**Wearable seat for people who work standing**

**Who and why**
- Assembly, warehouse and site workers stand for hours where no chair fits.
- They need an unpowered two-leg seat, worn behind the legs, that walks with them and carries them when they squat.

**Use**
- Wearer up to 150 kg, sitting on both legs. Count sitting down hard as twice that load.
- Sitting and rising need no hands.
- Two sitting postures, a high one and a low one.
- Seat height 520 mm or lower at the shortest setting in the low posture, and 590 mm or higher at the longest setting in the high one.
- Leg length adjusts by at least 115 mm, in steps of 40 mm or less.
- Spacing between the legs adjusts by at least 25 mm.
- All settings are made by hand, without tools.
- Walking: thighs swing 20° forward and 15° back without being held.

**Limits**
- Mass: 2.0 kg.
- Hangs in a locker space 360 mm wide, 320 mm deep and 1,150 mm high.
- Rain, dust and washing down; no lubrication by the user.

**Fits to**
- The wearer's waist, thighs and ordinary work shoes.
- Hard, level floors.
- Webbing of 25 and 32 mm. Pins, clips and screws to ISO or DIN sizes, for service.

**Volume and making**
- 20,000 a year.
- We have a plastics shop with its own toolroom. Regular suppliers do machining, castings, pressings, tube and sheet work, springs, rubber, foam, cold-formed parts, sewn goods, plating and painting.

---

**What the seat must carry**

Each leg takes half the wearer: 150 × 9.81 / 2 = 736 N. In the low posture the middle of the pad lies about 198 mm behind the knee, so the knee must hold 736 × 0.198 = 146 N m. A hard sit doubles this. Walking loads are small, but then everything must swing freely.

**1. Two jointed legs**

A single stick under the seat is lighter, but the wearer balances on one point and it swings between the legs in walking. I use two struts, each with its own pad, knee and foot. Each follows one leg, and the load passes from pad to floor without crossing the belt.

**2. A brace stops the knee**

- A stop on the knee's own drum, of 15 mm radius, would take 146 / 0.015 = 9.7 kN. A gas strut with a lock would stop anywhere, but needs a hand to release it.
- Instead, a brace runs from a pin 52 mm from the knee down to a slider in the shank. At full bend its line passes 45 mm from the knee, so it carries 146 / 0.045 = 3.2 kN.
- The slider travels 66 mm and lands on a floor in the tube at 78° of bend. Nothing latches, so rising frees it.
- The brace is 101 mm between pins, in PA6-GF30.
- The knee pin is a 12 × 2 mm stainless tube. It takes about 2.5 kN in double shear: 2,500 / (2 × 63) = 20 MPa.

**3. The second posture is a block under the slider**

A 19 mm square block pushes in across the tube and stops the slider 19 mm earlier, at 56°. The pad's lever is then about 161 mm, so the brace force falls to 736 × 0.161 / 0.052 = 2.3 kN. A sprung ball rides over a crest and throws the block in or out, but near the crest the block can come to rest. A neck behind the button's head gives finger and thumb a hold.

The pad leans 30° from the strut. In the low posture the shank leans 20 to 25° and the strut 58 to 53°, so the pad lies within 7° of level.

**4. One moulding for fork, tube and floor**

An aluminium tube would need a separate fork, floor, slider track and button collar. At 40,000 legs a year, one PA6-GF30 moulding does it all.

- The oval is 43 × 61 mm. A partition gives the slider the rear chamber and the telescoping leg the front one, so they pass each other.
- The full section has a modulus of about 7,400 mm³: 146,000 / 7,400 = 20 MPa. Round the floor and the button openings I estimate about 43 MPa, against some 60 MPa that damp glass-filled nylon bears for long. Three ribs carry the floor.

**5. Telescope for leg length**

Steps of 40 mm or less over 115 mm need at least four positions. I take five, 33 mm apart: 132 mm.

- A steel pin with a 13 mm head locks the leg to the tube's front wall. Its spring holds with about 6 N and needs about 17 N when pressed.
- Drawn right out, the leg keeps 204 mm inside the tube. At 20° of lean the floor pushes across the foot with 736 × sin 20° = 252 N, 176 mm below the mouth: 44 N m. The lock pin holds the leg about 18 mm ahead of the foot's middle, which adds 692 × 0.018 = 12 N m. An acetal bush and the tail's tip take both.
- The seats for the pin lie in a channel near the leg's neutral axis, so the ridges beside them take the tension uncut.

**6. The pads must part in walking**

A link sets the spacing between the pads. It lies about 187 mm from the wearer's hip axis, so a 20° and 15° stride moves its ends 2 × 187 × sin 17.5° = 112 mm apart. A plain rubber sleeve with 40 mm free would have to stretch to nearly three times its length.

I mould the sleeve in TPU and slit it into a close-wound coil: 5.5 free turns, about 300 mm of strand. It draws out with a force that I estimate at 10 N, and closes solid when pushed. An aluminium end on each side has three grooves 7 mm apart. A ball under about 20 N holds the width, and the pad swivels on the same end.

**7. Foot and shoe**

The rubber sole slants by 20°, so it lies nearly flat in sitting. A nylon rod and a supple heel yoke make the shank follow the shoe. They only guide. A wave washer at each pivot gives an estimated 60 N mm of drag, meant to keep them folded off the shoe; friction varies, so that needs a test.

**Processes and what they ask of the shapes**

- *Injection moulding:* struts, tubes, legs, braces, sliders, blocks and housings in PA6-GF30; bushes, frames and lock buttons in acetal; rods in plain PA6; yokes and sleeve in TPU. This asks for draft, ribs instead of thick walls, and side cores for the pin holes. One set of moulds serves both legs.
- *Cold heading:* brace, lock, ankle and yoke pins.
- *Turning:* link ends. *Sawing:* knee pins, flared in place. *Coiling:* width, detent and lock springs.
- *Pressing in moulds:* EPDM feet and EVA cushions.
- *Cutting and sewing:* belt, suspenders and straps.
- *Bought:* buckles, adjusters, polymer bushes 8 × 10 × 12, balls, grooved pins, screws, washers and clips.

All bearings run dry and the tube drains. There are no cables or hoses.

**Order of assembly**

1. Snap the knee bushes into the strut. Press the bushes into the brace and pin the slider to it.
2. Join stop block, spring, ball and frame; push them into the tube and press in the stop pin.
3. Fit foot, rod and yoke to the inner leg. Snap the guide bush into the tube, push in the leg, and add lock pin, spring and button.
4. Lower slider and brace into the tube. Set the strut in the fork, flare the knee pin, then press in the brace pin, which stands clear above the fork.
5. Pin the link together and screw its housings to the pads.
6. Screw on the thigh straps, glue the cushions over them, and thread the harness.
7. Proof-load at both angles.

For service, the foot comes off with one screw, and the angle button comes out once its stop pin is driven out.

**Check against the brief**

| Target | Verdict |
|---|---|
| 150 kg seated | To be tested; of some 60 MPa the tube takes an estimated 43 and the nylon slider 19, but its dry wear isn't known |
| Hard sit, twice the load | Missed: far out on one edge of a pad there is no margin; the weakest section from pad to fork must be worked out and thickened, which adds mass; round the tube's floor, 2 × 43 = 86 MPa must be checked against the damp nylon's short-term strength |
| Hands-free sitting and rising | Met: nothing latches |
| Two postures | Low one met at 78°; high one missed: it stops at 56°, but a block left half in could slip; its return spring and catch must be worked out |
| Seat 520 or lower, 590 or higher | Met: about 465 and 650 mm |
| Leg length 115 mm, steps to 40 | Met: 132 mm in steps of 33 |
| Spacing 25 mm | Met: 28 mm |
| Settings by hand | To be tested: no tools needed, but the width detent may take up to about 50 N |
| Stride 20° and 15° | To be tested: force and flex life of the coil |
| Mass 2.0 kg | Missed: estimated at 2.28 kg; I see no cheap way to save 280 g: will the buyer accept it and what the changes add? |
| Locker space | Met with the leg at least one step in: up to 350 × 281 × 1,132 mm; at the longest setting it hangs 1,033 + 132 = 1,165 mm long, so the ankle rod must be folded up or the leg pushed in a step |
| Rain, dust, no lubrication | To be tested; open, dry bearings and drains |
| Waist, thighs, work shoes, level floors | To be tested on wearers |
| Webbing and standard hardware | Partly met: belt, suspenders and thigh straps are 32 mm wide, buckle tabs and shoe strap 25 mm, since a 38 mm belt or a 20 mm shoe strap would need webbing of its own; screws, clips and grooved pins are standard; the knee, brace, lock, ankle and yoke pins are our own; stock pins must replace them once their fits are worked out, but none has the lock pin's 13 mm head, 15.5 mm long: will the buyer accept that one? |

**Weak spots**

- The knee is open behind, so fingers must keep clear. A firm rubber cover must close that gap; its fold, its drainage and the knee's free swing under it need a test.
- The slider takes 16 MPa under the brace's toe and an estimated 19 MPa at its sole on the floor. Acetal bears only 15 to 20 MPa for long and could creep, so I mould the slider in the tube's nylon, which bears 60 / 19 = 3.2 times the load at the sole. Nylon then slides on nylon, and dry wear needs a test.
- The angle block can come to rest near its crest, only partly under the slider. It could slip and drop the wearer, so a return spring must push it right out unless a catch holds it fully in.

**Open points**

The model that follows doesn't have these yet:

- Holding up release: finger guard, block return, hard-sit strength, stock pins, the buyer's answer on mass and the lock pin.

design.py (build123d, millimetres) builds the pieces and their assembly, and ends with product, the parts list, where each made piece names the folder of its shop programs. Its other words: bodies: what moves as one, the first standing still; joins: how the copies of a body hold; joints: a tree, each at 0 in the pose drawn; flexible: thin and springy; stops: copies that meet at the end of a range; loops: pins that close a linkage; followers: pushed along until they touch; springs: their two ends; order: each copy with the way it comes from, and how far; show: about six seconds of the product at work; stands: false if it is held, hung or bolted down; mounted: what a wall, door or bench holds; flexes: a piece that bends as the hinge; slings: cloth or cord fast to two bodies; carries: the load of its use; yearly: how many are made in a year; spec: the ratings, loads, sizes and flows of such a product; drives: what moves each axis. Part 1 of 3:

FILE: design.py
"""Wearable two-leg seat for a wearer of up to 150 kg.

x runs across, +y points to the wearer, z up. Heights and depths are measured from the knee pin.
A knee bends until its brace has pushed the slider onto the floor in the tube, or onto the stop block.
Unloaded it swings freely: the shank hangs straight by its weight and follows the shoe.
"""
from functools import cache
from math import acos, asin, atan2, cos, degrees, hypot, pi, radians, sin, sqrt, tan

from build123d import *


KNEE_HEIGHT = 554
LEG_X = 68
DRAFT = 0.6
PLAY = 0.25
PRESS, LEAD_IN = 0.05, 0.4  # a grooved pin's hole has the pin's nominal size
SCREW_D, SCREW_L, PILOT_D = 4.2, 16, 3.5  # thread-forming screws for straps and feet
WASHER_D, WASHER_T = 12, 1  # ISO 7093 M4

# Pad
PAD_W, PAD_TOP, PAD_BOTTOM = 134, 303, 122
PAD_END_R, PAD_CORNER_R = 75, 50
PAD_MID = 213
PAD_TILT, PAD_BEND, PAD_BEND_R, DISH_AXIS = 30, 156, 78, 165  # lean, lower lip and hollow of the pad
PAD_WALL, RIM_W, RIM_H = 2.4, 4.5, 3
RIM_BLEND = 10  # where the rim runs into the strut's flanks
SLOT_W, SLOT_Z, SLOT_H, SLOT_R = 37, 287, 9, 2
BAR_H, BAR_Y, BAR_R, RETURN_SLOT_H = 4.5, (-87.8, -78.8), 1.5, 2.4  # the bar that the suspender goes round
BAR_CHEEK_T, BAR_CHEEK_Z = 3.2, (279, 290.5)  # a cheek on the pad's face holds each of its ends
CUSHION_T, CUSHION_TOP, CUSHION_PROUD = 12, 268, 0.7

# Upper strut
STRUT_W, STRUT_DRAFT, STRUT_WALL = 54, 1.5, 2.6
STRUT_BACK, STRUT_FRONT = -45, 13.5  # depth
CREASE_Z = 131  # a crease runs across the back
CREASE_Y = -53  # the back stands out most there, under the pad's lip
WAIST_Z, WAIST_R, NOSE_Z = 120, 70, 48  # the front slopes between these
FLANK_GAIN, FLANK_Z = 1.3, (64, 108, 136, 166)  # the flanks are thicker at the waist
RIDGE, GROOVE_Z, RIDGE_FOOT = (-53, 55.5), 51, 72
GROOVE_W, GROOVE_R, GROOVE_END_R = 28, 1.5, 4.5  # the groove under the ridge runs out with a wide root at the flanks
CHEEK_IN, CHEEK_R, CHEEK_CORNER = 14.8, 15, 7
LUG_R, LUG_UPPER, LUG_LOWER = 9.5, 30, 68
THROAT_TOP, WEB_BOTTOM = 45, 12
CAP_T, CAP_W, CAP_TOP, CAP_END = 4.5, 35.2, 14.6, 30  # the kneecap's end, so many degrees under the pin, stops the straight knee
WEB_Y, LUG_BOSS, CHEEK_CORE_R, CHEEK_CORE_W, CHEEK_CORE_ARC = 6.7, 8.2, 11.3, 2.2, 50
GUSSETS = [(0, 3, 143, 252), (21, 4.2, 140, 283), (-21, 4.2, 140, 283)]  # x, thickness, foot, top
RIB, CROSS_RIB, HOLLOW_Z, CROSS_RIBS_Z = 0.9, 1.6, (48, 217), (128, 180)  # ribs on the wearer's side
DIAGONALS_Z = (78, CROSS_RIBS_Z[0] - CROSS_RIB / 2)  # two crossed ribs keep the open waist from twisting
WAIST_RIB_R = (1.2, 3)  # blends from the flanks into the ribs, below and above the waist's cross rib

# Width link
LINK_Z, SEAT_Y, SEAT_W, SEAT_Z = 274, -91, 27, (262.5, 279.6)
LINK_D, NECK_D, LINK_END, ROD_CHAMFER = 12, 9, -10, 0.5  # the link's ends
WIDTH_STEP, WIDTH_STEPS = 7, 3
NOTCH_R, NOTCH_DEPTH = 2, 0.6
SLEEVE_D, SLEEVE_L, COIL_PITCH, COIL_H, COIL_R = 23, 58, 15, 1.6, 2.6
SLEEVE_BORE, SPLAY = 11.6, 30  # stretched onto the link's ends; its middle bends as the legs part
SLIT_TURNS, SLIT_PITCH, SLIT_W = 6.5, 7.5, 0.3  # a slit right through the wall makes the sleeve a close-wound coil spring
SLIT_RAMP, SLIT_R, SLIT_DRAFT = 9, 5, 3  # it climbs only above and below the bore, so that the mould's blades draw straight out
SLEEVE_PIN_D, SLEEVE_PIN_L, SLEEVE_PIN_SINK_D = 2.5, 22, 3.3  # ISO 8742, through each hub of the coil and its link end
LINK_GRIP, LINK_CONE, LINK_TIP_D = 9, 2.5, 9.6
HOUSING_H, HOUSING_MOUTH, HOUSING_WALL = 25.5, 38.5, 2.2
HOUSING_SHOULDER, HOUSING_BACK = -8.6, -11.4
HOLE_PITCH, SEAT_T, SEAT_WALL = 9, 3.2, 1.8  # two screws and the detent; the walls clear ISO 7049 heads of 7
PEG_D, PEG_L, PEG_Z = 4, 4.5, 8.9  # two pegs clock the housing
HOUSING_SCREW_D, HOUSING_SCREW_L, HOUSING_PILOT_D = 3.5, 13, 2.9
BALL_D = 5
WIDTH_SPRING_D, WIDTH_SPRING_WIRE, WIDTH_SPRING_L, WIDTH_SPRING_FREE = 5, 0.8, 10.25, 13.5
CROSS_PIN_D, CROSS_PIN_L, CROSS_SINK_D = 3, 24, 4.2  # ISO 8740

# Knee
KNEE_PIN_D, KNEE_PIN_WALL, KNEE_PIN_L, KNEE_FLARE = 12, 2, 63.6, 0.6  # a tube, flared at both ends
BUSH_D, BUSH_BORE, BUSH_SLIT, BEAD_H, BEAD_L = 14.6, 12.25, 2.4, 0.35, 1.4
BUSH_FLANGE_D, BUSH_FLANGE_T, BUSH_SEAT = 17.6, 1.1, 26.2
KNUCKLE_Y, KNUCKLE_Z, KNUCKLE_R = -39, 35, 8.6
PIN_D, PIN_L, PIN_HEAD_D, PIN_HEAD_H = 7.8, 50, 10, 1  # the brace's pin; the bushes' running play comes off its shank
BRACE_BUSH_SIZE, BRACE_BUSH_D, BRACE_BUSH_BORE, BRACE_BUSH_L = 8, 10, 8.08, 12  # ISO 3547
BRACE_W, BRACE_CROWN = 28.6, 15
BRACE_BACK, BRACE_FRONT, BRACE_WALL, BRACE_FLANK, BRACE_RIB = -5.6, 8, 4.5, 3.8, 2.8  # its section lies about the line of the pins
TOE_R, TOE_W, DOWEL_D, DOWEL_L = 6, 18, 4, 24  # ISO 8742
SLIDER_Y, SLIDER_BACK, SLIDER_SOLE, SLIDER_TOP = -32, -38.3, 10.5, 6.5
SIT_LOW = 78  # bend of the knee for the low seat

# Outer tube and fork
FORK_W, FORK_GAP, FORK_BOTTOM, FORK_RIDGE = 64, 54.8, -75, (-55.5, -52)
DECK_Z, DECK_BACK, FORK_WALL, FORK_RIB_Z = -19.5, -13, 2.6, -42
SCOOP_Y, SHELF_Z, SCOOP_R = -25.5, -51, 16  # the fork's back keeps clear of the bent strut
APRON_GAP, APRON_T = 0.6, 3  # the fork's front wall covers the knee's stop
DRAINS, DRAIN_Z = ((18, 4.5), (25.5, 2.4)), -17.1  # x, diameter
STOP_BAR_W, STOP_BAR_Y, STOP_RIBS, STOP_RIB_PITCH, STOP_RIB = 28, 7.4, 4, 8.1, 3.6  # under the kneecap
TUBE_W, TUBE_MOUTH = 43, -360
TUBE_D, MID = 61, -17  # depth and middle of the oval
BORE_W, CORE_DRAFT, CORE_TIP = 35.8, 0.5, 36  # the bore at its waist
FLOOR_T, PARTITION_T, PARTITION_Z = 4.5, 2.9, (-175, -55)
FLOOR_RIBS, FLOOR_RIB = ((-8.8, -174), (0, -159.5), (8.8, -174)), 3.6  # x and lower end of the ribs under the floor
FLOOR_DRAIN, FLOOR_DRAIN_D = (13.4, -33.6), 3
RAIL_X, RAIL_Y, RAIL_T = 14.8, -27.3, 3.6
FLARE_Z, FLARE = (-84, -52), 6.2
BUTTON_Z, FRAME_W, FRAME_R, BLOCK_H, BUTTON_EDGE, FRAME_MOUTH = -132, 26, 4.5, 19, 1.6, 1.2
FRAME_Y, FRAME_T, REBATE_W, REBATE_H, WINDOW_PLAY = -57, 2, 22.8, 10, 0.4  # the frame sits in a collar of the tube
BLOCK_Y, BLOCK_L, BLOCK_TRAVEL = -26.5, 51, 13  # pushed in, the block lies under the slider's whole cradle
GRIP_W, GRIP_L, GRIP_HEAD, GRIP_R = 11, 13.5, 4, 2.5  # a neck behind the button's face takes finger and thumb
STOP_PIN_Y, STOP_PIN_UP, STOP_PIN_L = -53, 7.6, 26  # ISO 8740, through collar, frame and crest
STOP_BALL_AT, CREST_T, CREST_SLOPE = (-17, 3), 1.8, 40  # the ball in the block rides over one crest in the frame
DETENT_D, DETENT_WIRE, DETENT_L, DETENT_FREE = 4.4, 0.4, 8.7, 11.2
LOCK_Z, KNOB_D = -167, 12.8
KNOB_L, KNOB_Y, KNOB_HOLE, LOCK_TRAVEL = 11.5, -43, 8.8, 7
LOCK_D, LOCK_HEAD_D, LOCK_SEAT_Y = 6, 13, -2
LOCK_CUP_D, LOCK_CUP_H = 9, 10  # the head is hollow
LOCK_SPRING_D, LOCK_WIRE, LOCK_FREE = 8.6, 0.8, 24
GUIDE_L, BARB_Z, BARB_W, BARB_H = 22, 16, 8, 0.6

# Inner leg
HEIGHT_STEP, HEIGHT_STEPS = 33, 5
SEAT_RAMP_L, SEAT_RAMP_Y = 7, 0.3  # a ramp leads the lock pin's head into each seat from above
CHANNEL_W, CHANNEL_Y, SEAT_R = 14.2, 3.5, 0.8  # the seats are sunk in a channel, near the tail's neutral axis
TAIL_TOP, TAIL_BACK, TAIL_NOSE, RAMP_Z, RAMP_R = -24, -20, (5.5, 14), (-209, -185), 28
ROOT_GAIN, ROOT_Z = 1.4, (-215, -188, -155, -85)  # the walls are thickest where the tail begins
LEG_WALL, LEG_WEB, SPINE = 2, 1.2, 2.7
LATTICE_FLANK, LATTICE_RIB, LATTICE_CELL, LATTICE_CELLS = 1.7, 1, 36, 3
END_W, END_BOTTOM, DIAMOND, BOSS_D = 38, -382, (12.5, 11), 11.5
POST_W, POST_BOTTOM, FOOT_W, FOOT_H, FOOT_EDGE = 27.5, -400, 26, 9, 3.5
SOLE_SLANT = 20  # the shank's lean in sitting, so that the sole lies flat
POST_WALL, FOOT_BOSS_D, FOOT_BOSS_Z = 3.2, 8.8, -393

# Ankle
ANKLE_Y, ANKLE_Z, EYE_R, EYE_W, EAR_T, ANKLE_UP = 18.5, -372, 4.4, 14.6, 3.4, 135
ROD_W, ROD_END = 6, -532.5
ROD_T, STRAND_T = 5.6, 4.6
STRAND_X, STRAND_W, STRAND_END = 4.3, 5, -507
YOKE_Z, YOKE_W, YOKE_H, YOKE_LUG_T, YOKE_DROOP, WINDOW_X = -520, 45, 14, 2.9, 4, 9.5
YOKE_Y, YOKE_L, YOKE_BACK_T, YOKE_ARM_T, YOKE_R = 14, 125, 3.8, 2.4, 11  # supple: its arms lie round the heel and reach the arch
PIVOT_D, PIVOT_HEAD_D, PIVOT_HEAD_H, PIVOT_TIP = 4, 7, 1.2, 1.2  # the pins at both ends of the rod
CLIP_GROOVE_D, CLIP_D, CLIP_T = 3.2, 7, 0.6  # DIN 6799 3.2
WAVE_BORE, WAVE_D, WAVE_T, WAVE_FREE, WAVE_GAP = 4.3, 9, 0.25, 1.1, 0.7  # about 30 N give each pivot a drag of 60 N mm
LOOP_W, LOOP_H, LOOP_R, LOOP_Z, ELASTIC_T = 41, 46, 13, -1.55, 0.8
ELASTIC_W, EYE_END, EYE_WALL = 25, 3, 1.7
GUARD_T, GUARD_TOP = 1.5, 9  # a wear strip covers the strap under the sole
SHOE_SIDES, HOOK_SEAM = 10, 13  # off the shoe, the strap is rolled up two and a half times

# Harness
WEB_T, WEB_W, BELT_H = 1.2, 32, 32
SEAM = 0.05
BELT_Z, BELT_W, BELT_BACK_R = 463, 283, 56
BELT_FRONT, BELT_FRONT_R, BELT_LAP = 128, 82, 30
TAB_W, TAB_WRAP = 25, 60  # the tabs reach so many degrees round the belt's front corners
SUSPENDER_Y, SUSPENDER_TAIL = -88.6, 105
THIGH_Z, THIGH_W = 147, 161
THIGH_FRONT, STRAP_SCREW_PITCH, STRAP_HOLE_D = 145, 16, 4.5
WELL_DEPTH, WELL_X = 13, (9.5, 20)  # the strap is screwed down in a well, so that the heads lie under the pad's face
STRAP_EXIT_X, STRAP_EXIT_FLARE = 51, 29  # the cushion's back flares where the strap curves out
THIGH_TAILS_Y = {1: 66, -1: 28}  # where the outer and the inner tail end
BUCKLE_BAR_X, BUCKLE_BAR, FOLD_R = 25, 4, 1.9

# Sizes that follow
TILT = radians(PAD_TILT)
LIP_Y = STRUT_BACK + (PAD_MID - PAD_BEND) * tan(TILT)
STRAP_Y = LIP_Y + PAD_WALL + 0.4 - WELL_DEPTH
STRAP_SCREWS_Z = [THIGH_Z - STRAP_SCREW_PITCH / 2, THIGH_Z + STRAP_SCREW_PITCH / 2]
NOTCH_HALF = sqrt(NOTCH_R**2 - (NOTCH_R - NOTCH_DEPTH) ** 2)
BALL_Y = NECK_D / 2 + sqrt(BALL_D**2 / 4 - NOTCH_HALF**2)
HOUSING_FOOT = BALL_Y + BALL_D / 2 + WIDTH_SPRING_L
LINK_Y = SEAT_Y - HOUSING_FOOT
WIDTH_TRAVEL = WIDTH_STEP * (WIDTH_STEPS - 1)
NECK_OVER = BALL_D / 2 + 0.2
CROSS_PIN_AT = (HOLE_PITCH - NECK_OVER + CROSS_PIN_D / 2, -(NECK_D + CROSS_PIN_D) / 2 - 0.35)
PEG_X = CROSS_PIN_AT[0]
LINK_HALF = LEG_X - LINK_END
LINK_TIP = SLEEVE_L / 2 - LINK_GRIP
SLEEVE_PIN_X = SLIT_TURNS * SLIT_PITCH / 2
NECK_X = (LEG_X - HOLE_PITCH - NECK_OVER, LEG_X - HOLE_PITCH + WIDTH_TRAVEL + NECK_OVER)
NOTCHES_X = [LEG_X - HOLE_PITCH + k * WIDTH_STEP for k in range(WIDTH_STEPS)]
BUSH_L = BUSH_SEAT - CHEEK_IN + 0.1
APRON_Y = (CHEEK_R + APRON_GAP, CHEEK_R + APRON_GAP + APRON_T)
FLATS = TUBE_D - TUBE_W
TUBE_BACK, TUBE_FRONT = MID - TUBE_D / 2, MID + TUBE_D / 2
FLOOR_Z = BUTTON_Z - BLOCK_H / 2
WAIST = FLOOR_Z - FLOOR_T / 2
PARTITION_Y = (TAIL_BACK - PLAY - PARTITION_T, TAIL_BACK - PLAY)
LEG_W = BORE_W - 2 * PLAY
HEIGHT_TRAVEL = HEIGHT_STEP * (HEIGHT_STEPS - 1)
SEATS_Z = [LOCK_Z + k * HEIGHT_STEP for k in range(HEIGHT_STEPS)]
LATTICE_TOP = TUBE_MOUTH + LATTICE_CELLS * LATTICE_CELL
STOP_BALL = (BLOCK_Y + STOP_BALL_AT[0], BUTTON_Z + STOP_BALL_AT[1])
CREST_Z = STOP_BALL_AT[1] + BALL_D / 2 / cos(radians(CREST_SLOPE)) - BLOCK_TRAVEL / 2 * tan(radians(CREST_SLOPE))
CREST_AT = FRAME_Y - STOP_BALL[0] + BLOCK_TRAVEL / 2
BALL_LIFT = STOP_BALL_AT[1] + BALL_D / 2 - CREST_Z
STOP_SPRING_Z = STOP_BALL[1] - BALL_D / 2 - DETENT_L
LOCK_SPRING_Y = PARTITION_Y[0] + (WAIST - LOCK_Z - LOCK_SPRING_D / 2) * tan(radians(CORE_DRAFT))
LOCK_SPRING_L = LOCK_SPRING_Y - KNOB_Y
SKIRT_L = LOCK_SPRING_L - LOCK_TRAVEL - 0.03
LOCK_HEAD_L = TUBE_FRONT - LOCK_SEAT_Y
LOCK_SHANK_L = LOCK_SEAT_Y - KNOB_Y + KNOB_HOLE - 0.02
PIVOTS = {"Ankle": (0, EYE_W, EAR_T), "Yoke": (YOKE_Z - ANKLE_Z, ROD_W + 0.04, YOKE_LUG_T)}  # place on the rod, eye, lug
SHOE_LAP = ELASTIC_T + 2 * SEAM
GUARD_LAP = GUARD_T + SEAM
LOOP_Y = YOKE_Y + YOKE_L - EYE_END - ELASTIC_W / 2
BELT_BACK = SUSPENDER_Y - 2 * WEB_T - 2 * SEAM - 0.8
THIGH_X = THIGH_W / 2 + 0.2 - LEG_X
LAP = WEB_T + SEAM
THIGH_SIDE = (THIGH_W - WEB_T) / 2 - LAP
FOLD = BUCKLE_BAR + WEB_T + 2 * SEAM


def knuckle(bend):
    """Where the brace's upper pin lies, seen from the tube, when the knee is bent so far."""
    a = radians(bend)
    return KNUCKLE_Y * cos(a) - KNUCKLE_Z * sin(a), KNUCKLE_Y * sin(a) + KNUCKLE_Z * cos(a)


SLIDER_LOW = FLOOR_Z + SLIDER_SOLE
BRACE_L = hypot(knuckle(SIT_LOW)[0] - SLIDER_Y, knuckle(SIT_LOW)[1] - SLIDER_LOW)
BRACE_LEAN = degrees(asin((SLIDER_Y - KNUCKLE_Y) / BRACE_L))
SLIDER_Z = KNUCKLE_Z - BRACE_L * cos(radians(BRACE_LEAN))
REACH_HIGH = hypot(SLIDER_Y, SLIDER_LOW + BLOCK_H)
CRANK = hypot(KNUCKLE_Y, KNUCKLE_Z)
SIT_HIGH = degrees(atan2(-SLIDER_Y, SLIDER_LOW + BLOCK_H) - atan2(-KNUCKLE_Y, KNUCKLE_Z)
                   - acos((REACH_HIGH**2 + CRANK**2 - BRACE_L**2) / (2 * REACH_HIGH * CRANK)))
END_EDGE = (ANKLE_Y - MID - (END_W + FLATS) / 2, ANKLE_Z - END_BOTTOM)
ANKLE_BACK = degrees(atan2(*END_EDGE) - asin(ROD_T / 2 / hypot(*END_EDGE)))
YOKE_UP = degrees(atan2(YOKE_Y, YOKE_H / 2) - asin(ROD_T / 2 / hypot(YOKE_Y, YOKE_H / 2)))


def rearward(y):
    return Plane.XZ.offset(-y)


def forward(y):
    return Plane((0, y, 0), x_dir=(-1, 0, 0), z_dir=(0, 1, 0))


def downward(z):
    return Plane((0, 0, z), x_dir=(-1, 0, 0), z_dir=(0, 0, -1))


def slope(length, angle=DRAFT):
    return length * tan(radians(angle))


def span(x0, x1, y0, y1, mode=Mode.ADD, r=0):
    """A rectangle between two corners of the open sketch."""
    with Locations(((x0 + x1) / 2, (y0 + y1) / 2)):
        if r:
            RectangleRounded(abs(x1 - x0), abs(y1 - y0), r, mode=mode)
        else:
            Rectangle(abs(x1 - x0), abs(y1 - y0), mode=mode)


@cache
def outline(*corners):
    """A face through corners (x, y) or (x, y, radius)."""
    with BuildSketch() as face:
        turn = sum(a[0] * b[1] - a[1] * b[0] for a, b in zip(corners, corners[1:] + corners[:1]))
        Polygon(*[c[:2] for c in (corners if turn > 0 else corners[::-1])], align=None)
        for x, y, *r in corners:
            if r:
                fillet(face.vertices().sort_by_distance((x, y, 0))[0], r[0])
    return face.sketch


def both_sides(*corners):
    """The right half's corners, mirrored to a whole face."""
    return outline(*corners, *[(-x, *rest) for x, *rest in corners[::-1]])


def swell(gain, *heights):
    """What a wall gains at six heights: it thickens from the second to the third, and thins from the fourth to the fifth."""
    return list(zip((0, 0, gain, gain, 0, 0), heights))


def oval(width):
    """The legs' section, widest on the parting line."""
    half, r = (width + FLATS) / 2, width / 2 - 0.8
    x = width / 2 - slope(half, 1)
    return both_sides((x, MID - half, r), (width / 2, MID), (x, MID + half, r))


def prism(plane, face, length, taper=0, both=False):
    with BuildPart() as body:
        with BuildSketch(plane):
            add(face)
        extrude(amount=length, taper=taper, both=both)
    return body.part


def pin(plane, at, d, length, taper=0, both=False):
    with BuildPart() as body:
        with BuildSketch(plane), Locations(at):
            Circle(d / 2)
        extrude(amount=length, taper=taper, both=both)
    return body.part


def block(plane, x0, x1, y0, y1, length, taper=0, r=0, both=False):
    with BuildPart() as body:
        with BuildSketch(plane):
            span(x0, x1, y0, y1, r=r)
        extrude(amount=length, taper=taper, both=both)
    return body.part


def turned(*corners):
    """A round body from its half section (radius, z)."""
    with BuildPart() as body:
        with BuildSketch(Plane.XZ):
            add(outline(*corners))
        revolve(axis=Axis.Z)
    return body.part


def cross_bore(d, x0, x1, y=0, z=0):
    """A hole along x between two faces, with a lead-in at each."""
    r, mouth = d / 2, d / 2 + LEAD_IN + 0.2
    return Pos(0, y, z) * Rot(0, 90, 0) * turned((0, x0 - 0.2), (mouth, x0 - 0.2), (r, x0 + LEAD_IN), (r, x1 - LEAD_IN), (mouth, x1 + 0.2), (0, x1 + 0.2))


# ---------------------------------------------------------------- pad and upper strut

@cache
def dish(lift):
    """All that lies behind the pad's back when that is raised by lift; lower down it gives the strut's front."""
    y, z = LIP_Y + lift, PAD_BEND + lift * tan(TILT / 2)
    nose, top, bottom, far = STRUT_FRONT - PAD_WALL + lift, PAD_TOP + 50, -60, -220
    side = outline((y - (top - z) * tan(TILT), top), (y, z, PAD_BEND_R + lift), (y, WAIST_Z, WAIST_R), (nose, NOSE_Z, 30),
                   (nose, bottom), (far, bottom), (far, top))
    axis = Axis((0, DISH_AXIS, 0), (0, 0, 1))
    with BuildPart() as body:
        revolve((Plane.YZ * side).face().rotate(axis, -60), axis, 120)
    return body.part


def pad_back(z):
    return STRUT_BACK - (z - PAD_MID) * tan(TILT)


def pad_outline(grow, top=PAD_TOP):
    with BuildSketch() as face:
        side = PAD_W / 2 - PAD_CORNER_R
        rise = sqrt((PAD_END_R - PAD_CORNER_R) ** 2 - side**2)
        low, high = PAD_BOTTOM + PAD_END_R, top - PAD_END_R
        reach = side * (PAD_END_R + grow) / (PAD_END_R - PAD_CORNER_R)
        crown = rise * reach / side
        with BuildLine():
            lower = ThreePointArc((-reach, low - crown), (0, PAD_BOTTOM - grow), (reach, low - crown))
            upper = ThreePointArc((reach, high + crown), (0, top + grow), (-reach, high + crown))
            for s, a, b in ((1, lower @ 1, upper @ 0), (-1, lower @ 0, upper @ 1)):
                flank = Line((s * (PAD_W / 2 + grow), low - rise), (s * (PAD_W / 2 + grow), high + rise))
                RadiusArc(a, flank @ 0, -s * (PAD_CORNER_R + grow))
                RadiusArc(flank @ 1, b, -s * (PAD_CORNER_R + grow))
        make_face()
    return face.sketch


def border(faces):
    """The edges round a patch of faces."""
    edges = [e for f in faces for e in f.edges()]
    return [e for e in edges if sum(e.is_same(other) for other in edges) == 1]


def pad_shell():
    """The pad's back with its raised rim; the front is cut later."""
    neck = strut_half_width(LIP_Y) - 0.05
    with BuildSketch() as face:
        add(pad_outline(slope(42)))
        span(-neck, neck, PAD_BOTTOM - RIM_BLEND, PAD_MID)
        fillet([face.vertices().sort_by_distance((s * neck, PAD_BOTTOM + 4, 0))[0] for s in (1, -1)], RIM_BLEND)
    with BuildPart() as shell:
        add(prism(rearward(15), face.sketch, 130, DRAFT))
        add(dish(-RIM_H), mode=Mode.SUBTRACT)
        add(prism(rearward(15), pad_outline(-RIM_W - 0.3), 130), mode=Mode.SUBTRACT)
        fillet(border([f for f in shell.faces() if f.normal_at().Y < -0.5]), 1.4)
        add(prism(rearward(15), pad_outline(-RIM_W / 2), 130) - dish(0))
    return shell.part


def strut_half_width(y):
    return STRUT_W / 2 - slope(STRUT_FRONT - y, STRUT_DRAFT)


def strut_back(z):
    """The depth of the strut's back above its crease."""
    return CREASE_Y + (z - CREASE_Z) * (STRUT_BACK - CREASE_Y) / (PAD_MID - CREASE_Z)


def within_flank(inset):
    """All that lies inside one flank and its rounded rear edge, which follows the creased back."""
    top, edge = PAD_MID + 20, STRUT_BACK + 1.6
    plan = [(strut_half_width(50), 50), (strut_half_width(edge), edge, 6), (strut_half_width(edge) - 16, edge - 16), (-STRUT_W, edge - 16), (-STRUT_W, 50)]
    line = [Vector(strut_half_width(y) - strut_half_width(STRUT_BACK), y - STRUT_BACK, z)
            for y, z in ((STRUT_BACK, -2 * CHEEK_R), (STRUT_BACK, RIDGE_FOOT), (CREASE_Y, CREASE_Z), (strut_back(top), top))]
    with BuildPart() as body:
        for a, b in zip(line, line[1:]):
            with BuildSketch(Plane(a)):
                add(outline(*[c[:2] if inset else c for c in plan]))
                if inset:
                    offset(amount=-inset, kind=Kind.INTERSECTION)
            extrude(amount=(b - a).length, dir=b - a)
    return body.part


def strut_body(inset=0):
    """The strut's outside, or the room within its walls."""
    half, mid = radians(LUG_UPPER + LUG_LOWER) / 2, radians(LUG_LOWER - LUG_UPPER) / 2
    lug = (KNUCKLE_Y - LUG_R / cos(half) * cos(mid), KNUCKLE_Z - LUG_R / cos(half) * sin(mid))
    groove = (lug[0] + (GROOVE_Z - lug[1]) * tan(radians(LUG_UPPER)), GROOVE_Z)
    drum = [(STRUT_FRONT + 20, CAP_TOP + 20), (CHEEK_R, CAP_TOP + 2), (CHEEK_R, -CHEEK_R - slope(CHEEK_R), CHEEK_R)]
    side = [*([(STRUT_FRONT + 20, -CHEEK_R)] if inset else drum), (-CHEEK_R, -CHEEK_R + slope(CHEEK_R), CHEEK_CORNER),
            (-CHEEK_R, lug[1] - (-CHEEK_R - lug[0]) / tan(radians(LUG_LOWER)), 6), (*lug, LUG_R),
            (*groove, GROOVE_END_R), (*RIDGE, 2),
            (STRUT_BACK, RIDGE_FOOT, 25), (CREASE_Y, CREASE_Z), (strut_back(PAD_MID + 10), PAD_MID + 10), (STRUT_FRONT + 20, PAD_MID + 10)]
    flank = within_flank(inset)
    with BuildPart() as body:
        with BuildSketch(Plane.YZ):
            add(outline(*[c[:2] if inset else c for c in side]))
            if inset:
                offset(amount=-inset, kind=Kind.INTERSECTION)
        extrude(amount=STRUT_W, both=True)
        if not inset:
            add(prism(Plane.YZ, outline(lug, (*groove, GROOVE_R), RIDGE), GROOVE_W / 2, both=True), mode=Mode.SUBTRACT)
        add(flank, mode=Mode.INTERSECT)
        mirror(flank, Plane.YZ, mode=Mode.INTERSECT)
    return body.part


def gusset(x, thickness, foot, top):
    """A rib with a round crest from the strut's back up to the pad's."""
    r, deep = thickness / 2, 24
    a = Vector(x, strut_back(foot) + 0.4, foot)
    b = Vector(x, pad_back(top) + 0.4 + x * x / (2 * (DISH_AXIS - pad_back(top))), top)
    with BuildPart() as rib:
        with BuildSketch(Plane(a)):
            add(both_sides((r, 0, r - 0.15), (r + slope(deep), deep)))
        extrude(amount=(b - a).length, dir=b - a)
    return rib.part


def link_seat(inset=0, floor=0):
    """The hollow seat on the pad's back that the link housing stands on."""
    deep, spread = 24, 0.5
    with BuildPart() as seat:
        for y in (floor, deep):
            with BuildSketch(rearward(SEAT_Y + y)):
                x = SEAT_W / 2 + spread * y - inset * hypot(1, spread)
                span(-x, x, SEAT_Z[0] + inset - slope(y, 1), SEAT_Z[1] - inset + slope(y, 1))
        loft(ruled=True)
    return seat.part


def strut_pockets():
    """The pockets between the ribs, open toward the wearer."""
    x, top = STRUT_W / 2 - STRUT_WALL - 0.9, STRUT_FRONT + 4
    with BuildPart() as pockets:
        with BuildSketch(rearward(top)) as room:
            add(both_sides(*[(x - gain, z) for gain, z in swell(FLANK_GAIN, HOLLOW_Z[0], *FLANK_Z, HOLLOW_Z[1])]))
            for z in CROSS_RIBS_Z:
                span(-x, x, z - CROSS_RIB / 2, z + CROSS_RIB / 2, Mode.SUBTRACT)
            span(-RIB / 2, RIB / 2, CROSS_RIBS_Z[0], HOLLOW_Z[1], Mode.SUBTRACT)
            with Locations((0, sum(DIAGONALS_Z) / 2)):
                for s in (1, -1):
                    Rectangle(2 * STRUT_W, RIB, s * degrees(atan2(DIAGONALS_Z[1] - DIAGONALS_Z[0], 2 * (x - FLANK_GAIN))), mode=Mode.SUBTRACT)
            for way, r in zip((-1, 1), WAIST_RIB_R):
                fillet([room.vertices().sort_by_distance((s * x, CROSS_RIBS_Z[0] + way * CROSS_RIB, 0))[0] for s in (1, -1)], r)
        extrude(amount=top - RIDGE[0], taper=CORE_DRAFT)
        # the cheeks' pockets end short of the bosses round both pins
        with BuildSketch(rearward(top)):
            for s in (1, -1):
                span(s * (CHEEK_IN + 2.9), s * x, CHEEK_R - 1.8, HOLLOW_Z[0] - 2)
        extrude(amount=top - KNUCKLE_Y + 1, taper=CORE_DRAFT)
        r = LUG_BOSS
        boss = outline((r, r - 0.2, r - 0.5), (-2 * r, r + 0.2), (-2 * r, -2 * r), (0.55 * r, -2 * r), (0.55 * r, -0.85 * r), (r, -0.4 * r, 5))
        add(prism(Plane.YZ, boss, STRUT_W, both=True).translate((0, KNUCKLE_Y, KNUCKLE_Z)), mode=Mode.SUBTRACT)
        add(strut_body(STRUT_WALL), mode=Mode.INTERSECT)
        add(block(rearward(top), -CHEEK_IN + 2, CHEEK_IN - 2, WEB_BOTTOM + 3, THROAT_TOP - 1, top - WEB_Y - 3, 1))
    return pockets.part


def knee_holes(side):
    """What the side cores form: the bush's seat with four reliefs round it, and the seat of the brace's pin."""
    r, flange, far, turn = BUSH_D / 2 + 0.03, BUSH_FLANGE_D / 2 + 0.2, 2 * STRUT_W, Rot(0, 90 * side, 0)
    seat = turned((0, 0), (r, 0), (r, BUSH_SEAT), (flange, BUSH_SEAT), (flange, far), (0, far))
    with BuildPart() as reliefs:
        with BuildSketch(Plane.XY.offset(FORK_W / 2)), PolarLocations(0, 4, 45):
            with BuildLine(mode=Mode.PRIVATE):
                arc = CenterArc((0, 0), CHEEK_CORE_R, -CHEEK_CORE_ARC / 2, CHEEK_CORE_ARC)
            SlotArc(arc, CHEEK_CORE_W + 0.1)
        extrude(amount=CHEEK_IN + 3.2 - FORK_W / 2, taper=DRAFT)
    r, head, top = (PIN_D - PRESS) / 2, PIN_HEAD_D / 2 + 0.05, PIN_L / 2
    inner = CHEEK_IN + slope(STRUT_FRONT - KNUCKLE_Y, CORE_DRAFT)
    sunk = [(r, 0), (r, top - PIN_HEAD_H - 0.2), (head, top - 0.15), (head, far)]
    led_in = [(r + LEAD_IN + 0.2, 0), (r + LEAD_IN + 0.2, inner - 0.2), (r, inner + LEAD_IN), (r, far)]
    lug = turned((0, 0), *(sunk if side > 0 else led_in), (0, far))
    return [turn * seat, *(turn * reliefs.part).solids(), Pos(0, KNUCKLE_Y, KNUCKLE_Z) * turn * lug]


def on_cap_end(r):
    """A point on the plane in which the kneecap meets the fork's bar."""
    return r * cos(radians(CAP_END)), -r * sin(radians(CAP_END))


def kneecap():
    """A drum about the knee pin, which turns behind the fork's apron and lands on the bar there."""
    r = CHEEK_R + 0.05
    with BuildPart() as cap:
        with BuildSketch(Plane.YZ):
            for radius, mode in ((r, Mode.ADD), (r - CAP_T, Mode.SUBTRACT)):
                with Locations((0, CAP_TOP)):
                    SlotCenterToCenter(2 * CAP_TOP, 2 * radius, rotation=90, mode=mode)
            add(outline((0, 0), on_cap_end(2 * r), (2 * r, CAP_TOP - 0.6), (0, CAP_TOP)), mode=Mode.INTERSECT)
        extrude(amount=CAP_W / 2, both=True)
    return cap.part


def strap_well():
    """The ribs are cut down under the thigh strap."""
    (x0, y0, _), (x1, y1, _), _ = thigh_corners()
    under, high = WEB_T / 2 + 0.4, WEB_W / 2 + 1
    with BuildPart() as well:
        add(prism(Plane.XY.offset(THIGH_Z), both_sides((x0 + under / 2, y0 - under), (x1 + under, y1)), WEB_W, both=True))
        add(block(rearward(y1), -STRUT_W, STRUT_W, THIGH_Z - high, THIGH_Z + high, 2 * WELL_DEPTH, 1), mode=Mode.INTERSECT)
    return well.part


def suspender_boss():
    """Stands on the pad's face; the slots leave a cheek of it at each end of the bar."""
    low, high = BAR_CHEEK_Z
    x, face = SLOT_W / 2 + BAR_CHEEK_T, BAR_Y[1] - BAR_R - 0.2
    side = outline((face - 1, low), (face, low), (face, high - 0.2, 1.4), (pad_back(high) + 1.5, high))
    return prism(Plane.YZ, side, x + 1, both=True) & block(forward(pad_back(high)), -x, x, low - 5, high + 5, 30, 1)


def suspender_slots():
    """One above the bar and one below it, both with round corners; between them the bar takes the place of the skin."""
    top = SLOT_Z + SLOT_H
    with BuildPart() as slots:
        with BuildSketch(rearward(BAR_Y[1] + 2)) as holes:
            with BuildLine():
                flanks = Polyline((-SLOT_W / 2, top - 3.5), (-SLOT_W / 2, SLOT_Z), (SLOT_W / 2, SLOT_Z), (SLOT_W / 2, top - 3.5))
                ThreePointArc(flanks @ 0, (0, top), flanks @ 1)
            make_face()
            fillet(holes.vertices(), SLOT_R)
            with Locations((0, SLOT_Z - BAR_H - RETURN_SLOT_H / 2)):
                SlotOverall(SLOT_W - 1, RETURN_SLOT_H)
            with Locations((0, SLOT_Z - BAR_H / 2)):
                Rectangle(WEB_W + 2 * PLAY, BAR_H + RETURN_SLOT_H)
        extrude(amount=24)
    return slots.part


def suspender_bar():
    """Solid, with round edges for the webbing."""
    with BuildPart() as bar:
        add(block(Plane.YZ, *BAR_Y, SLOT_Z - BAR_H, SLOT_Z, SLOT_W / 2 + BAR_CHEEK_T - 0.5, both=True))
        fillet(bar.edges(), BAR_R)
    return bar.part


@cache
def make_seat_strut():
    with BuildPart() as strut:
        add(strut_body())
        add([gusset(*g) for g in GUSSETS])
        add(link_seat())
        peg = turned((0, -1), (PEG_D / 2, -1), (PEG_D / 2 - slope(PEG_L), PEG_L - 0.5), (PEG_D / 2 - 0.5, PEG_L), (0, PEG_L))
        with Locations(*[rearward(SEAT_Y) * Pos(s * PEG_X, LINK_Z - PEG_Z) for s in (1, -1)]):
            add(peg)
        add(pad_shell())
        add(dish(PAD_WALL), mode=Mode.INTERSECT)
        add(suspender_boss())
        add([strut_pockets(), link_seat(SEAT_WALL, SEAT_T)], mode=Mode.SUBTRACT)
        add([strap_well(), suspender_slots()], mode=Mode.SUBTRACT)
        add(suspender_bar())
        # throat for the brace
        throat = forward(RIDGE[0] - 2)
        x = CHEEK_IN + slope(STRUT_FRONT - RIDGE[0], CORE_DRAFT)
        add(block(throat, -x, x, -2 * CHEEK_R, THROAT_TOP + 0.5, STRUT_FRONT - RIDGE[0] + 10, CORE_DRAFT)
            - block(rearward(STRUT_FRONT + 10), -STRUT_W, STRUT_W, WEB_BOTTOM - 0.3, NOSE_Z + 10, STRUT_FRONT + 10 - WEB_Y, 1), mode=Mode.SUBTRACT)
        add(kneecap())
        add(knee_holes(1) + knee_holes(-1), mode=Mode.SUBTRACT)
        # bosses for the thigh strap's screws
        for z in STRAP_SCREWS_Z:
            add(pin(forward(strut_back(z) + 1), (0, z), 2 * SCREW_D + 0.6, STRAP_Y - strut_back(z) - 1, CORE_DRAFT))
            add(pin(rearward(STRAP_Y), (0, z), PILOT_D + 0.1, STRAP_Y - strut_back(z) - STRUT_WALL, CORE_DRAFT), mode=Mode.SUBTRACT)
        # holes for the link housing
        with BuildSketch(forward(SEAT_Y)), Locations((0, LINK_Z)), GridLocations(HOLE_PITCH, 0, 3, 1):
            Circle(HOUSING_SCREW_D / 2 + 0.1)
        extrude(amount=SEAT_T + 0.1, mode=Mode.SUBTRACT)
    return strut.part


def strap_channel(grow=0):
    """The thigh strap's way through the cushion's back."""
    (well_x, well_y, _), (x0, y0, r0), (x1, y1, _) = thigh_corners()
    lift, high, far = WEB_T / 2 + 0.4 + grow, WEB_W / 2 + 1 + grow, PAD_W * 0.7
    mouth = y1 + lift + (STRAP_EXIT_X - x1) * (y1 - y0) / (x1 - x0)
    floor = both_sides((well_x - lift, well_y + lift), (x0 - lift, y0 + lift, r0 + lift), (STRAP_EXIT_X, mouth),
                       (far, mouth + slope(far - STRAP_EXIT_X, STRAP_EXIT_FLARE)), (far, STRUT_BACK))
    with BuildPart() as channel:
        add(prism(Plane.XY.offset(THIGH_Z), floor, WEB_W, both=True))
        lip = STRUT_W / 2 + 1 - grow
        way = both_sides((lip, THIGH_Z - high), (lip, PAD_BOTTOM), (PAD_W, PAD_BOTTOM), (PAD_W, THIGH_Z + high))
        add(prism(forward(STRAP_Y - 2), way, 50, 1), mode=Mode.INTERSECT)
    return channel.part


@cache
def make_cushion():
    back = pad_back(CUSHION_TOP) - 5
    with BuildPart() as cushion:
        add(prism(forward(back), pad_outline(CUSHION_PROUD + slope(STRUT_BACK - back), CUSHION_TOP), 40 - back, DRAFT))
        add(dish(PAD_WALL + CUSHION_T), mode=Mode.INTERSECT)
        fillet(border([f for f in cushion.faces() if f.normal_at().Y > 0.5]), 4)
        add(dish(PAD_WALL + SEAM), mode=Mode.SUBTRACT)
        # room for the thigh strap at each side; over its screws the foam has its full thickness
        add(strap_channel(), mode=Mode.SUBTRACT)
    return cushion.part


# ---------------------------------------------------------------- width link

def housing_bore():
    return pin(Plane.YZ.offset(LINK_END - 0.05), (0, 0), LINK_D + PLAY, 2 * HOUSING_MOUTH)


@cache
def make_link_housing(cross_hole=True):
    end, half, wall = -SEAT_W / 2, HOUSING_H / 2, HOUSING_WALL
    foot = rearward(HOUSING_FOOT)
    with BuildPart() as housing:
        add(block(foot, end, HOUSING_MOUTH, -half, half, HOUSING_FOOT - HOUSING_SHOULDER, DRAFT, r=2))
        # the raised back, round toward the middle
        r = half - 0.6
        add(prism(rearward(HOUSING_SHOULDER), outline((end + 0.6, -r, 2.4), (HOUSING_MOUTH - 1, -r, r - 0.2),
                                                      (HOUSING_MOUTH - 1, r, r - 0.2), (end + 0.6, r, 2.4)), HOUSING_SHOULDER - HOUSING_BACK, 3))
        fillet(housing.faces().sort_by(Axis.Y)[0].edges(), 1.8)
        # pockets round the bosses of screws, detent and pegs
        with BuildSketch(foot):
            span(end + 3.2, 19, -half + wall, half - wall)
            span(21, 30, -half + wall, half - wall)
            span(end, 20, -1, 1, Mode.SUBTRACT)
            with Locations((-HOLE_PITCH, 0), (0, 0)):
                Circle(3.5, mode=Mode.SUBTRACT)
            with Locations((HOLE_PITCH, 0)):
                Circle(BALL_D / 2 + 1.9, mode=Mode.SUBTRACT)
            span(PEG_X - 2.5, PEG_X + 2.5, -half, half, Mode.SUBTRACT)
            with GridLocations(2 * PEG_X, 2 * PEG_Z, 2, 2):
                Circle(PEG_D / 2 + 1.5, mode=Mode.SUBTRACT)
                Circle(PEG_D / 2 + 0.1)
        extrude(amount=HOUSING_FOOT - HOUSING_SHOULDER - 0.4, taper=DRAFT, mode=Mode.SUBTRACT)
        add(block(foot, 32, HOUSING_MOUTH - 3, -half + wall, half - wall, HOUSING_FOOT - HOUSING_SHOULDER - wall, DRAFT), mode=Mode.SUBTRACT)
        add(housing_bore(), mode=Mode.SUBTRACT)
        add(turned((0, -0.6), (LINK_D / 2, -0.6), (LINK_D / 2 + 0.7, 0.1), (0, 0.1)).rotate(Axis.Y, 90).translate((HOUSING_MOUTH, 0, 0)), mode=Mode.SUBTRACT)
        add(pin(foot, (HOLE_PITCH, 0), BALL_D + PLAY + 2 * slope(WIDTH_SPRING_L + BALL_D / 2), HOUSING_FOOT, DRAFT), mode=Mode.SUBTRACT)
        add([pin(foot, (x, 0), HOUSING_PILOT_D, HOUSING_SCREW_L - SEAT_T + 1.4, DRAFT) for x in (-HOLE_PITCH, 0)], mode=Mode.SUBTRACT)
        if cross_hole:
            with Locations((*CROSS_PIN_AT, half)):
                CounterSinkHole(CROSS_PIN_D / 2, CROSS_SINK_D / 2, counter_sink_angle=90)
    return housing.part


@cache
def make_link_end():
    """Along z from the link's middle: a short spigot that is pinned in the sleeve, and a neck with one notch for each width."""
    r = LINK_D / 2
    with BuildPart() as end:
        add(pin(Plane.XY.offset(LINK_TIP), (0, 0), LINK_D, LINK_HALF - LINK_TIP))
        chamfer(end.faces().sort_by(Axis.Z)[-1].edges(), ROD_CHAMFER)
        with BuildSketch(Plane.XZ):
            add(outline((LINK_TIP_D / 2, LINK_TIP), (LINK_D, LINK_TIP), (LINK_D, LINK_TIP + LINK_CONE), (r, LINK_TIP + LINK_CONE)))
            span(NECK_D / 2, LINK_D, *NECK_X)
            with Locations(*[(NECK_D / 2 - NOTCH_DEPTH + NOTCH_R, x) for x in NOTCHES_X]):
                Circle(NOTCH_R)
        revolve(axis=Axis.Z, mode=Mode.SUBTRACT)
        with Locations(Plane.YZ.offset(r) * Pos(0, SLEEVE_PIN_X)):
            CounterSinkHole(SLEEVE_PIN_D / 2, SLEEVE_PIN_SINK_D / 2, counter_sink_angle=90)
    return end.part

def sleeve_slit():
    """One side's half turns, level and narrowest where they meet the other's. The slit ends in a pin's hole, which keeps it from tearing."""
    far, ramp, rise, half = SLEEVE_D, SLIT_RAMP / 2, SLIT_PITCH / 4, SLIT_W / 2
    half_turn = [(-far, -rise), (-ramp, -rise, SLIT_R), (ramp, rise, SLIT_R), (far, rise)]
    quarter_turn = [(0, 0), *half_turn[2:]]
    whole, first = (outline(*[(y, z - half, *r) for y, z, *r in line], *[(y, z + half, *r) for y, z, *r in line[::-1]])
                    for line in (half_turn, quarter_turn))
    with BuildPart() as slit:
        with BuildSketch(Plane.YZ):
            with Locations((0, -SLEEVE_PIN_X)):
                add(first)
                with Locations(*[(0, (k + 1) * SLIT_PITCH) for k in range(int(SLIT_TURNS))]):
                    add(whole)
        extrude(amount=far, taper=-SLIT_DRAFT)
        with BuildSketch(Plane.YZ), GridLocations(0, 2 * SLEEVE_PIN_X, 1, 2):
            Circle(SLEEVE_PIN_D / 2 - slope(SLEEVE_BORE / 2))
        extrude(amount=far, taper=-DRAFT)
    return slit.part


@cache
def make_link_sleeve():
    """Along z, with one rounded rib that winds round it. Between its hubs it is a coil, which draws out as the thighs pass each other."""
    r, turns = SLEEVE_D / 2, (SLEEVE_L + 2 * COIL_R + 6) / COIL_PITCH
    slit = sleeve_slit()
    with BuildPart() as rib:
        with BuildLine():
            path = Helix(COIL_PITCH, turns * COIL_PITCH, r + COIL_H - COIL_R, center=(0, 0, -turns * COIL_PITCH / 2))
        with BuildSketch(Plane(path @ 0, z_dir=path % 0)):
            Circle(COIL_R)
        sweep(is_frenet=True)
    with BuildPart() as sleeve:
        Cylinder(r, SLEEVE_L + 20, rotation=(0, 0, 37))
        add(rib.part.rotate(Axis.Z, -180 * turns + 90))
        big, end = r + COIL_H + 1, SLEEVE_L / 2
        add(turned((0, -end), (r - 1, -end), (big, -end + 4), (big, end - 4), (r - 1, end), (0, end)).rotate(Axis.Z, 71), mode=Mode.INTERSECT)
        Cylinder(SLEEVE_BORE / 2, SLEEVE_L, mode=Mode.SUBTRACT)
        add([slit, slit.rotate(Axis.Y, 180)], mode=Mode.SUBTRACT)
    return sleeve.part


def coil(outer, wire, length):
    with BuildPart() as spring:
        with BuildSketch():
            Circle(outer / 2)
            Circle(outer / 2 - wire, mode=Mode.SUBTRACT)
        extrude(amount=length)
    return spring.part


def make_width_spring():
    return coil(WIDTH_SPRING_D, WIDTH_SPRING_WIRE, WIDTH_SPRING_L)


def make_detent_spring():
    return coil(DETENT_D, DETENT_WIRE, DETENT_L)


def make_lock_spring():
    return coil(LOCK_SPRING_D, LOCK_WIRE, LOCK_SPRING_L)


# ---------------------------------------------------------------- knee

def make_knee_pin(flared=True):
    """Along z. Once it is in the fork, both ends are flared into the cheeks."""
    r, bore, end = KNEE_PIN_D / 2, KNEE_PIN_D / 2 - KNEE_PIN_WALL, KNEE_PIN_L / 2
    top = [(r, end - KNEE_FLARE), (r + KNEE_FLARE, end), (bore + 1.2 * KNEE_FLARE, end), (bore, end - 1.2 * KNEE_FLARE)] if flared else [(r, end), (bore, end)]
    return turned(*top, *[(x, -z) for x, z in top[::-1]])


def brace_pin_section():
    r, top = PIN_D / 2, PIN_L / 2
    return [(0, -top), (r - 0.4, -top), (r, -top + 0.5), (r, top - PIN_HEAD_H - 0.2), (PIN_HEAD_D / 2, top - 0.2), (PIN_HEAD_D / 2, top), (0, top)]


def make_brace_pin():
    """Along z, the countersunk head on top."""
    return turned(*brace_pin_section())


@cache
def make_knee_bush():
    """The flange lies on z = 0 and is the thrust washer. The slit closes as the bead snaps through the cheek."""
    r, bore, tip = BUSH_D / 2, BUSH_BORE / 2, -BUSH_L - BEAD_L
    with BuildPart() as bush:
        add(turned((bore, tip), (r - 0.3, tip), (r + BEAD_H, -BUSH_L - 0.3), (r + BEAD_H, -BUSH_L), (r, -BUSH_L), (r, 0), (BUSH_FLANGE_D / 2, 0),
                   (BUSH_FLANGE_D / 2, BUSH_FLANGE_T), (bore + 0.4, BUSH_FLANGE_T), (bore, BUSH_FLANGE_T - 0.4)))
        add(block(rearward(BUSH_FLANGE_D / 2), -BUSH_SLIT / 2 - 0.05, BUSH_SLIT / 2 + 0.05, 2 * tip, -tip, BUSH_FLANGE_D / 2, 1), mode=Mode.SUBTRACT)
    return bush.part


@cache
def make_brace():
    """Stands on its lower pin, along z; the crowned side looks back."""
    half, neck = BRACE_W / 2, TOE_W / 2
    with BuildPart() as brace:
        with BuildSketch():
            with Locations((0, BRACE_BACK + BRACE_CROWN)):
                Circle(BRACE_CROWN)
            add(both_sides((half - 0.15, BRACE_BACK - 5), (half, BRACE_FRONT)), mode=Mode.INTERSECT)
        extrude(amount=BRACE_L)
        # it narrows to the toe
        flanks = both_sides((neck, -1), (neck, SLIDER_TOP + 2.5), (half + 1, SLIDER_TOP + 8.5), (half + 1, BRACE_L + 1))
        add(prism(rearward(BRACE_FRONT), flanks, 20, DRAFT), mode=Mode.INTERSECT)
        instep = outline((TOE_R - 0.4, -1), (TOE_R - 0.4, SLIDER_TOP), (BRACE_FRONT + 1, SLIDER_TOP + 14), (BRACE_FRONT + 5, -1))
        add(prism(Plane.YZ, instep, half + 1, both=True), mode=Mode.SUBTRACT)
        add(pin(Plane.YZ, (0, 0), 2 * TOE_R, neck + 0.05, both=True))
        add(pin(Plane.YZ, (0, BRACE_L), 2 * KNUCKLE_R, half + 0.05, both=True))
        # pockets on the hidden side
        with BuildSketch(rearward(BRACE_FRONT)):
            rib, toe, flank, top = BRACE_RIB / 2, neck - BRACE_FLANK, half - BRACE_FLANK, BRACE_L - KNUCKLE_R + 0.8
            for s in (1, -1):
                add(outline((s * rib, TOE_R + 0.5), (s * toe, TOE_R + 0.5), (s * toe, SLIDER_TOP + 4.5), (s * flank, SLIDER_TOP + 10),
                            (s * flank, top, 1.5), (s * rib, top, 1.5)))
            span(-half, half, BRACE_L / 2 + 3, BRACE_L / 2 + 5.5, Mode.SUBTRACT)
        pockets = extrude(amount=BRACE_FRONT - BRACE_BACK, taper=1, mode=Mode.PRIVATE)
        add(pockets & pin(Plane.XY, (0, BRACE_BACK + BRACE_CROWN), 2 * (BRACE_CROWN - BRACE_WALL), BRACE_L), mode=Mode.SUBTRACT)
        add(brace_holes(), mode=Mode.SUBTRACT)
    return brace.part


def brace_holes():
    return [cross_bore(d, -width / 2 - 0.05, width / 2 + 0.05, 0, z) for d, width, z in ((DOWEL_D, TOE_W, 0), (BRACE_BUSH_D - PRESS, BRACE_W, BRACE_L))]


def cradle():
    """The room for the brace's toe, open above and behind."""
    r, x, back = TOE_R + 0.05, TOE_W / 2 + PLAY + 0.1, SLIDER_BACK - SLIDER_Y - 1
    with BuildPart() as room:
        with BuildSketch(Plane.YZ):
            Circle(r)
            add(outline((r, 0), (r + 0.1, SLIDER_TOP + 1), (back, SLIDER_TOP + 1), (back, -TOE_R / 2), (0, -TOE_R / 2)))
        extrude(amount=TOE_W, both=True)
        add(block(downward(SLIDER_TOP), -x, x, -TOE_W, TOE_W, 3 * TOE_R, DRAFT), mode=Mode.INTERSECT)
    return room.part


@cache
def make_slider():
    """About its pin. The wings taper like their track between partition and rails, and the brace's toe bears in the cradle."""
    front, back, half = PARTITION_Y[0] - 0.05 - SLIDER_Y, SLIDER_BACK - SLIDER_Y - slope(SLIDER_SOLE + SLIDER_TOP), DOWEL_L / 2 + 0.4
    with BuildPart() as slider:
        with BuildSketch(Plane.XY.offset(SLIDER_TOP)):
            wing, heel = BORE_W / 2 - 0.15, RAIL_Y + 0.05 - SLIDER_Y
            add(both_sides((half, back, 1.5), (half, heel), (wing, heel, 0.6), (wing, front, 0.6)))
        extrude(amount=-SLIDER_SOLE - SLIDER_TOP, taper=DRAFT)
        add(cradle(), mode=Mode.SUBTRACT)
        # cored out ahead of the stop block
        add(block(Plane.XY.offset(-SLIDER_SOLE), -half + 0.6, half - 0.6, BLOCK_Y - SLIDER_Y - 0.2, TOE_W, TOE_R, 1, r=1), mode=Mode.SUBTRACT)
        add(pin(Plane.YZ, (0, 0), DOWEL_D + 0.4, TUBE_W, both=True), mode=Mode.SUBTRACT)
    return slider.part


# ---------------------------------------------------------------- outer tube with fork

def bore_width(z):
    """The tube's bore widens from its waist both ways; the lower core's tip has more draft."""
    tip = min(max(WAIST - z, 0), CORE_TIP)
    return BORE_W + 2 * slope(tip) + 2 * slope(abs(z - WAIST) - tip, CORE_DRAFT)


def oval_core(plane, width, length, taper=CORE_DRAFT):
    with BuildPart() as room:
        with BuildSketch(plane), Locations((0, MID)):
            RectangleRounded(width, width + FLATS, width / 2 - 0.4)
        extrude(amount=length)
        draft(room.faces().filter_by(Axis.Z, reverse=True), plane, taper)
    return room.part


def flare(r, z0, z1):
    """The back of the tube leans out toward the fork's ridge."""
    lean = FLARE / (FLARE_Z[1] - FLARE_Z[0])
    with BuildPart() as body:
        with BuildSketch(Plane.XY.offset(z0)), Locations((0, TUBE_BACK + TUBE_W / 2 - 4 - lean * (z0 - FLARE_Z[0]))):
            Circle(r)
        extrude(amount=(z1 - z0) * hypot(1, lean), dir=(0, -lean, 1))
    return body.part


def fork_side():
    """The fork's flank: round the knee pin, scooped down to the ridge and in to the tube."""
    ridge = FORK_RIDGE[0]
    return outline((APRON_Y[1], CHEEK_R - 0.3, 6), (1 - CHEEK_R, CHEEK_R + 0.25, CHEEK_R), (DECK_BACK - 3.7, DECK_Z - 3, 40),
                   (SCOOP_Y - 2, SHELF_Z + 1.4, SCOOP_R - 2), (ridge - 1.5, SHELF_Z + 0.9, 3), (ridge + 6, FORK_BOTTOM + 9, 16),
                   (ridge + 21, FORK_BOTTOM + 0.3, 12), (MID, FORK_BOTTOM), (TUBE_FRONT + 1.5, FORK_BOTTOM + 0.5, 3), (APRON_Y[1], DECK_Z - 8, 30))


def fork_room():
    """The fork's flank within its walls, below the deck."""
    w, ridge = FORK_WALL, FORK_RIDGE[0]
    return outline((2 * CHEEK_R, DECK_Z - w), (DECK_BACK + 3, DECK_Z - w, 2), (SCOOP_Y + 3, SHELF_Z - w, SCOOP_R + w), (ridge + 4.2, SHELF_Z - w - 0.4, 1.5),
                   (ridge + 8.4, FORK_BOTTOM + 11), (ridge + 22, FORK_BOTTOM + w + 0.3), (2 * CHEEK_R, FORK_BOTTOM + w + 0.3))


@cache
def upper_core():
    """All that is open from above: the gap between the cheeks, both chambers and the floor's drain."""
    top, far = 80, 70
    with BuildPart() as room:
        # between the cheeks, behind the apron, above deck and shelf
        add(prism(Plane.YZ, outline((APRON_Y[0], DECK_Z, 1), (DECK_BACK, DECK_Z, 5), (SCOOP_Y, SHELF_Z, SCOOP_R), (FORK_RIDGE[0] - 2, SHELF_Z),
                                    (FORK_RIDGE[0] - 2, top), (APRON_Y[0] + slope(top - DECK_Z), top)), FORK_W, both=True))
        x = FORK_GAP / 2 + slope(top - DECK_Z, CORE_DRAFT)
        add(block(downward(top), -x, x, -far, far, top - FORK_BOTTOM, CORE_DRAFT), mode=Mode.INTERSECT)
        # the bar that stops the straight knee
        inner, outer = on_cap_end(CHEEK_R - CAP_T - 0.3), on_cap_end(CHEEK_R + 1)
        bar = outline((STOP_BAR_Y, DECK_Z - 1), (STOP_BAR_Y + 0.2, inner[1]), inner, outer, (APRON_Y[1], outer[1]), (APRON_Y[1], DECK_Z - 1))
        x = STOP_BAR_W / 2
        add(prism(Plane.YZ, bar, x + 1, both=True) & block(Plane.XY.offset(DECK_Z - 0.5), -x, x, 0, far, -DECK_Z, 1), mode=Mode.SUBTRACT)
        with BuildPart(mode=Mode.PRIVATE) as chambers:
            add(oval_core(downward(0), bore_width(0), -WAIST))
            add(flare(BORE_W / 2 - 3.4, FLARE_Z[0] - 6, DECK_Z - 10))
            x = BORE_W / 2 + 0.9
            ridge, floor = FORK_RIDGE[0], FORK_BOTTOM + FORK_WALL
            belly = outline((0, DECK_Z), (ridge + 5, DECK_Z), (ridge + 5, FORK_RIDGE[1] - 2), (ridge + 9, FORK_BOTTOM + 11.5), (ridge + 22, floor), (0, floor))
            add(block(downward(DECK_Z), -x, x, ridge, RAIL_Y - RAIL_T, DECK_Z - FORK_BOTTOM, 1) & prism(Plane.YZ, belly, x, both=True))
            waist, high = Plane.XY.offset(WAIST), PARTITION_Z[1] - WAIST
            add(block(waist, -TUBE_W, TUBE_W, *PARTITION_Y, high, CORE_DRAFT), mode=Mode.SUBTRACT)
            add([block(waist, s * RAIL_X, s * TUBE_W, RAIL_Y - RAIL_T, RAIL_Y, high, CORE_DRAFT) for s in (1, -1)], mode=Mode.SUBTRACT)
            # the floor
            add(block(waist, -TUBE_W, TUBE_W, -far, PARTITION_Y[0] + 1, FLOOR_Z - WAIST), mode=Mode.SUBTRACT)
        add(chambers.part)
        add(pin(Plane.XY.offset(FLOOR_Z - FLOOR_T), FLOOR_DRAIN, FLOOR_DRAIN_D, FLOOR_T + 1, -1))
    return room.part


@cache
def lower_core():
    """All that is open from the mouth."""
    with BuildPart() as room:
        for z0, z1, draft in ((TUBE_MOUTH - 1, WAIST - CORE_TIP, CORE_DRAFT), (WAIST - CORE_TIP, WAIST, DRAFT)):
            add(oval_core(Plane.XY.offset(z0), bore_width(z0), z1 - z0, draft))
        waist = downward(WAIST)
        # the partition is notched for the lock pin
        notch = both_sides((LOCK_D / 2 + 0.3, PARTITION_Z[0] - 1), (LOCK_D / 2 + 0.15, LOCK_Z + LOCK_D / 2 + 0.15, LOCK_D / 2))
        add(block(waist, -TUBE_W, TUBE_W, *PARTITION_Y, WAIST - PARTITION_Z[0], CORE_DRAFT) - prism(rearward(0), notch, TUBE_D), mode=Mode.SUBTRACT)
        add(block(waist, -TUBE_W, TUBE_W, -TUBE_D, PARTITION_Y[0] + 1, FLOOR_T / 2), mode=Mode.SUBTRACT)
        # three ribs carry the floor between partition and back wall, round the lock button
        add([block(waist, x - FLOOR_RIB / 2, x + FLOOR_RIB / 2, -TUBE_D, PARTITION_Y[0] + 1, WAIST - z, DRAFT) for x, z in FLOOR_RIBS], mode=Mode.SUBTRACT)
    return room.part
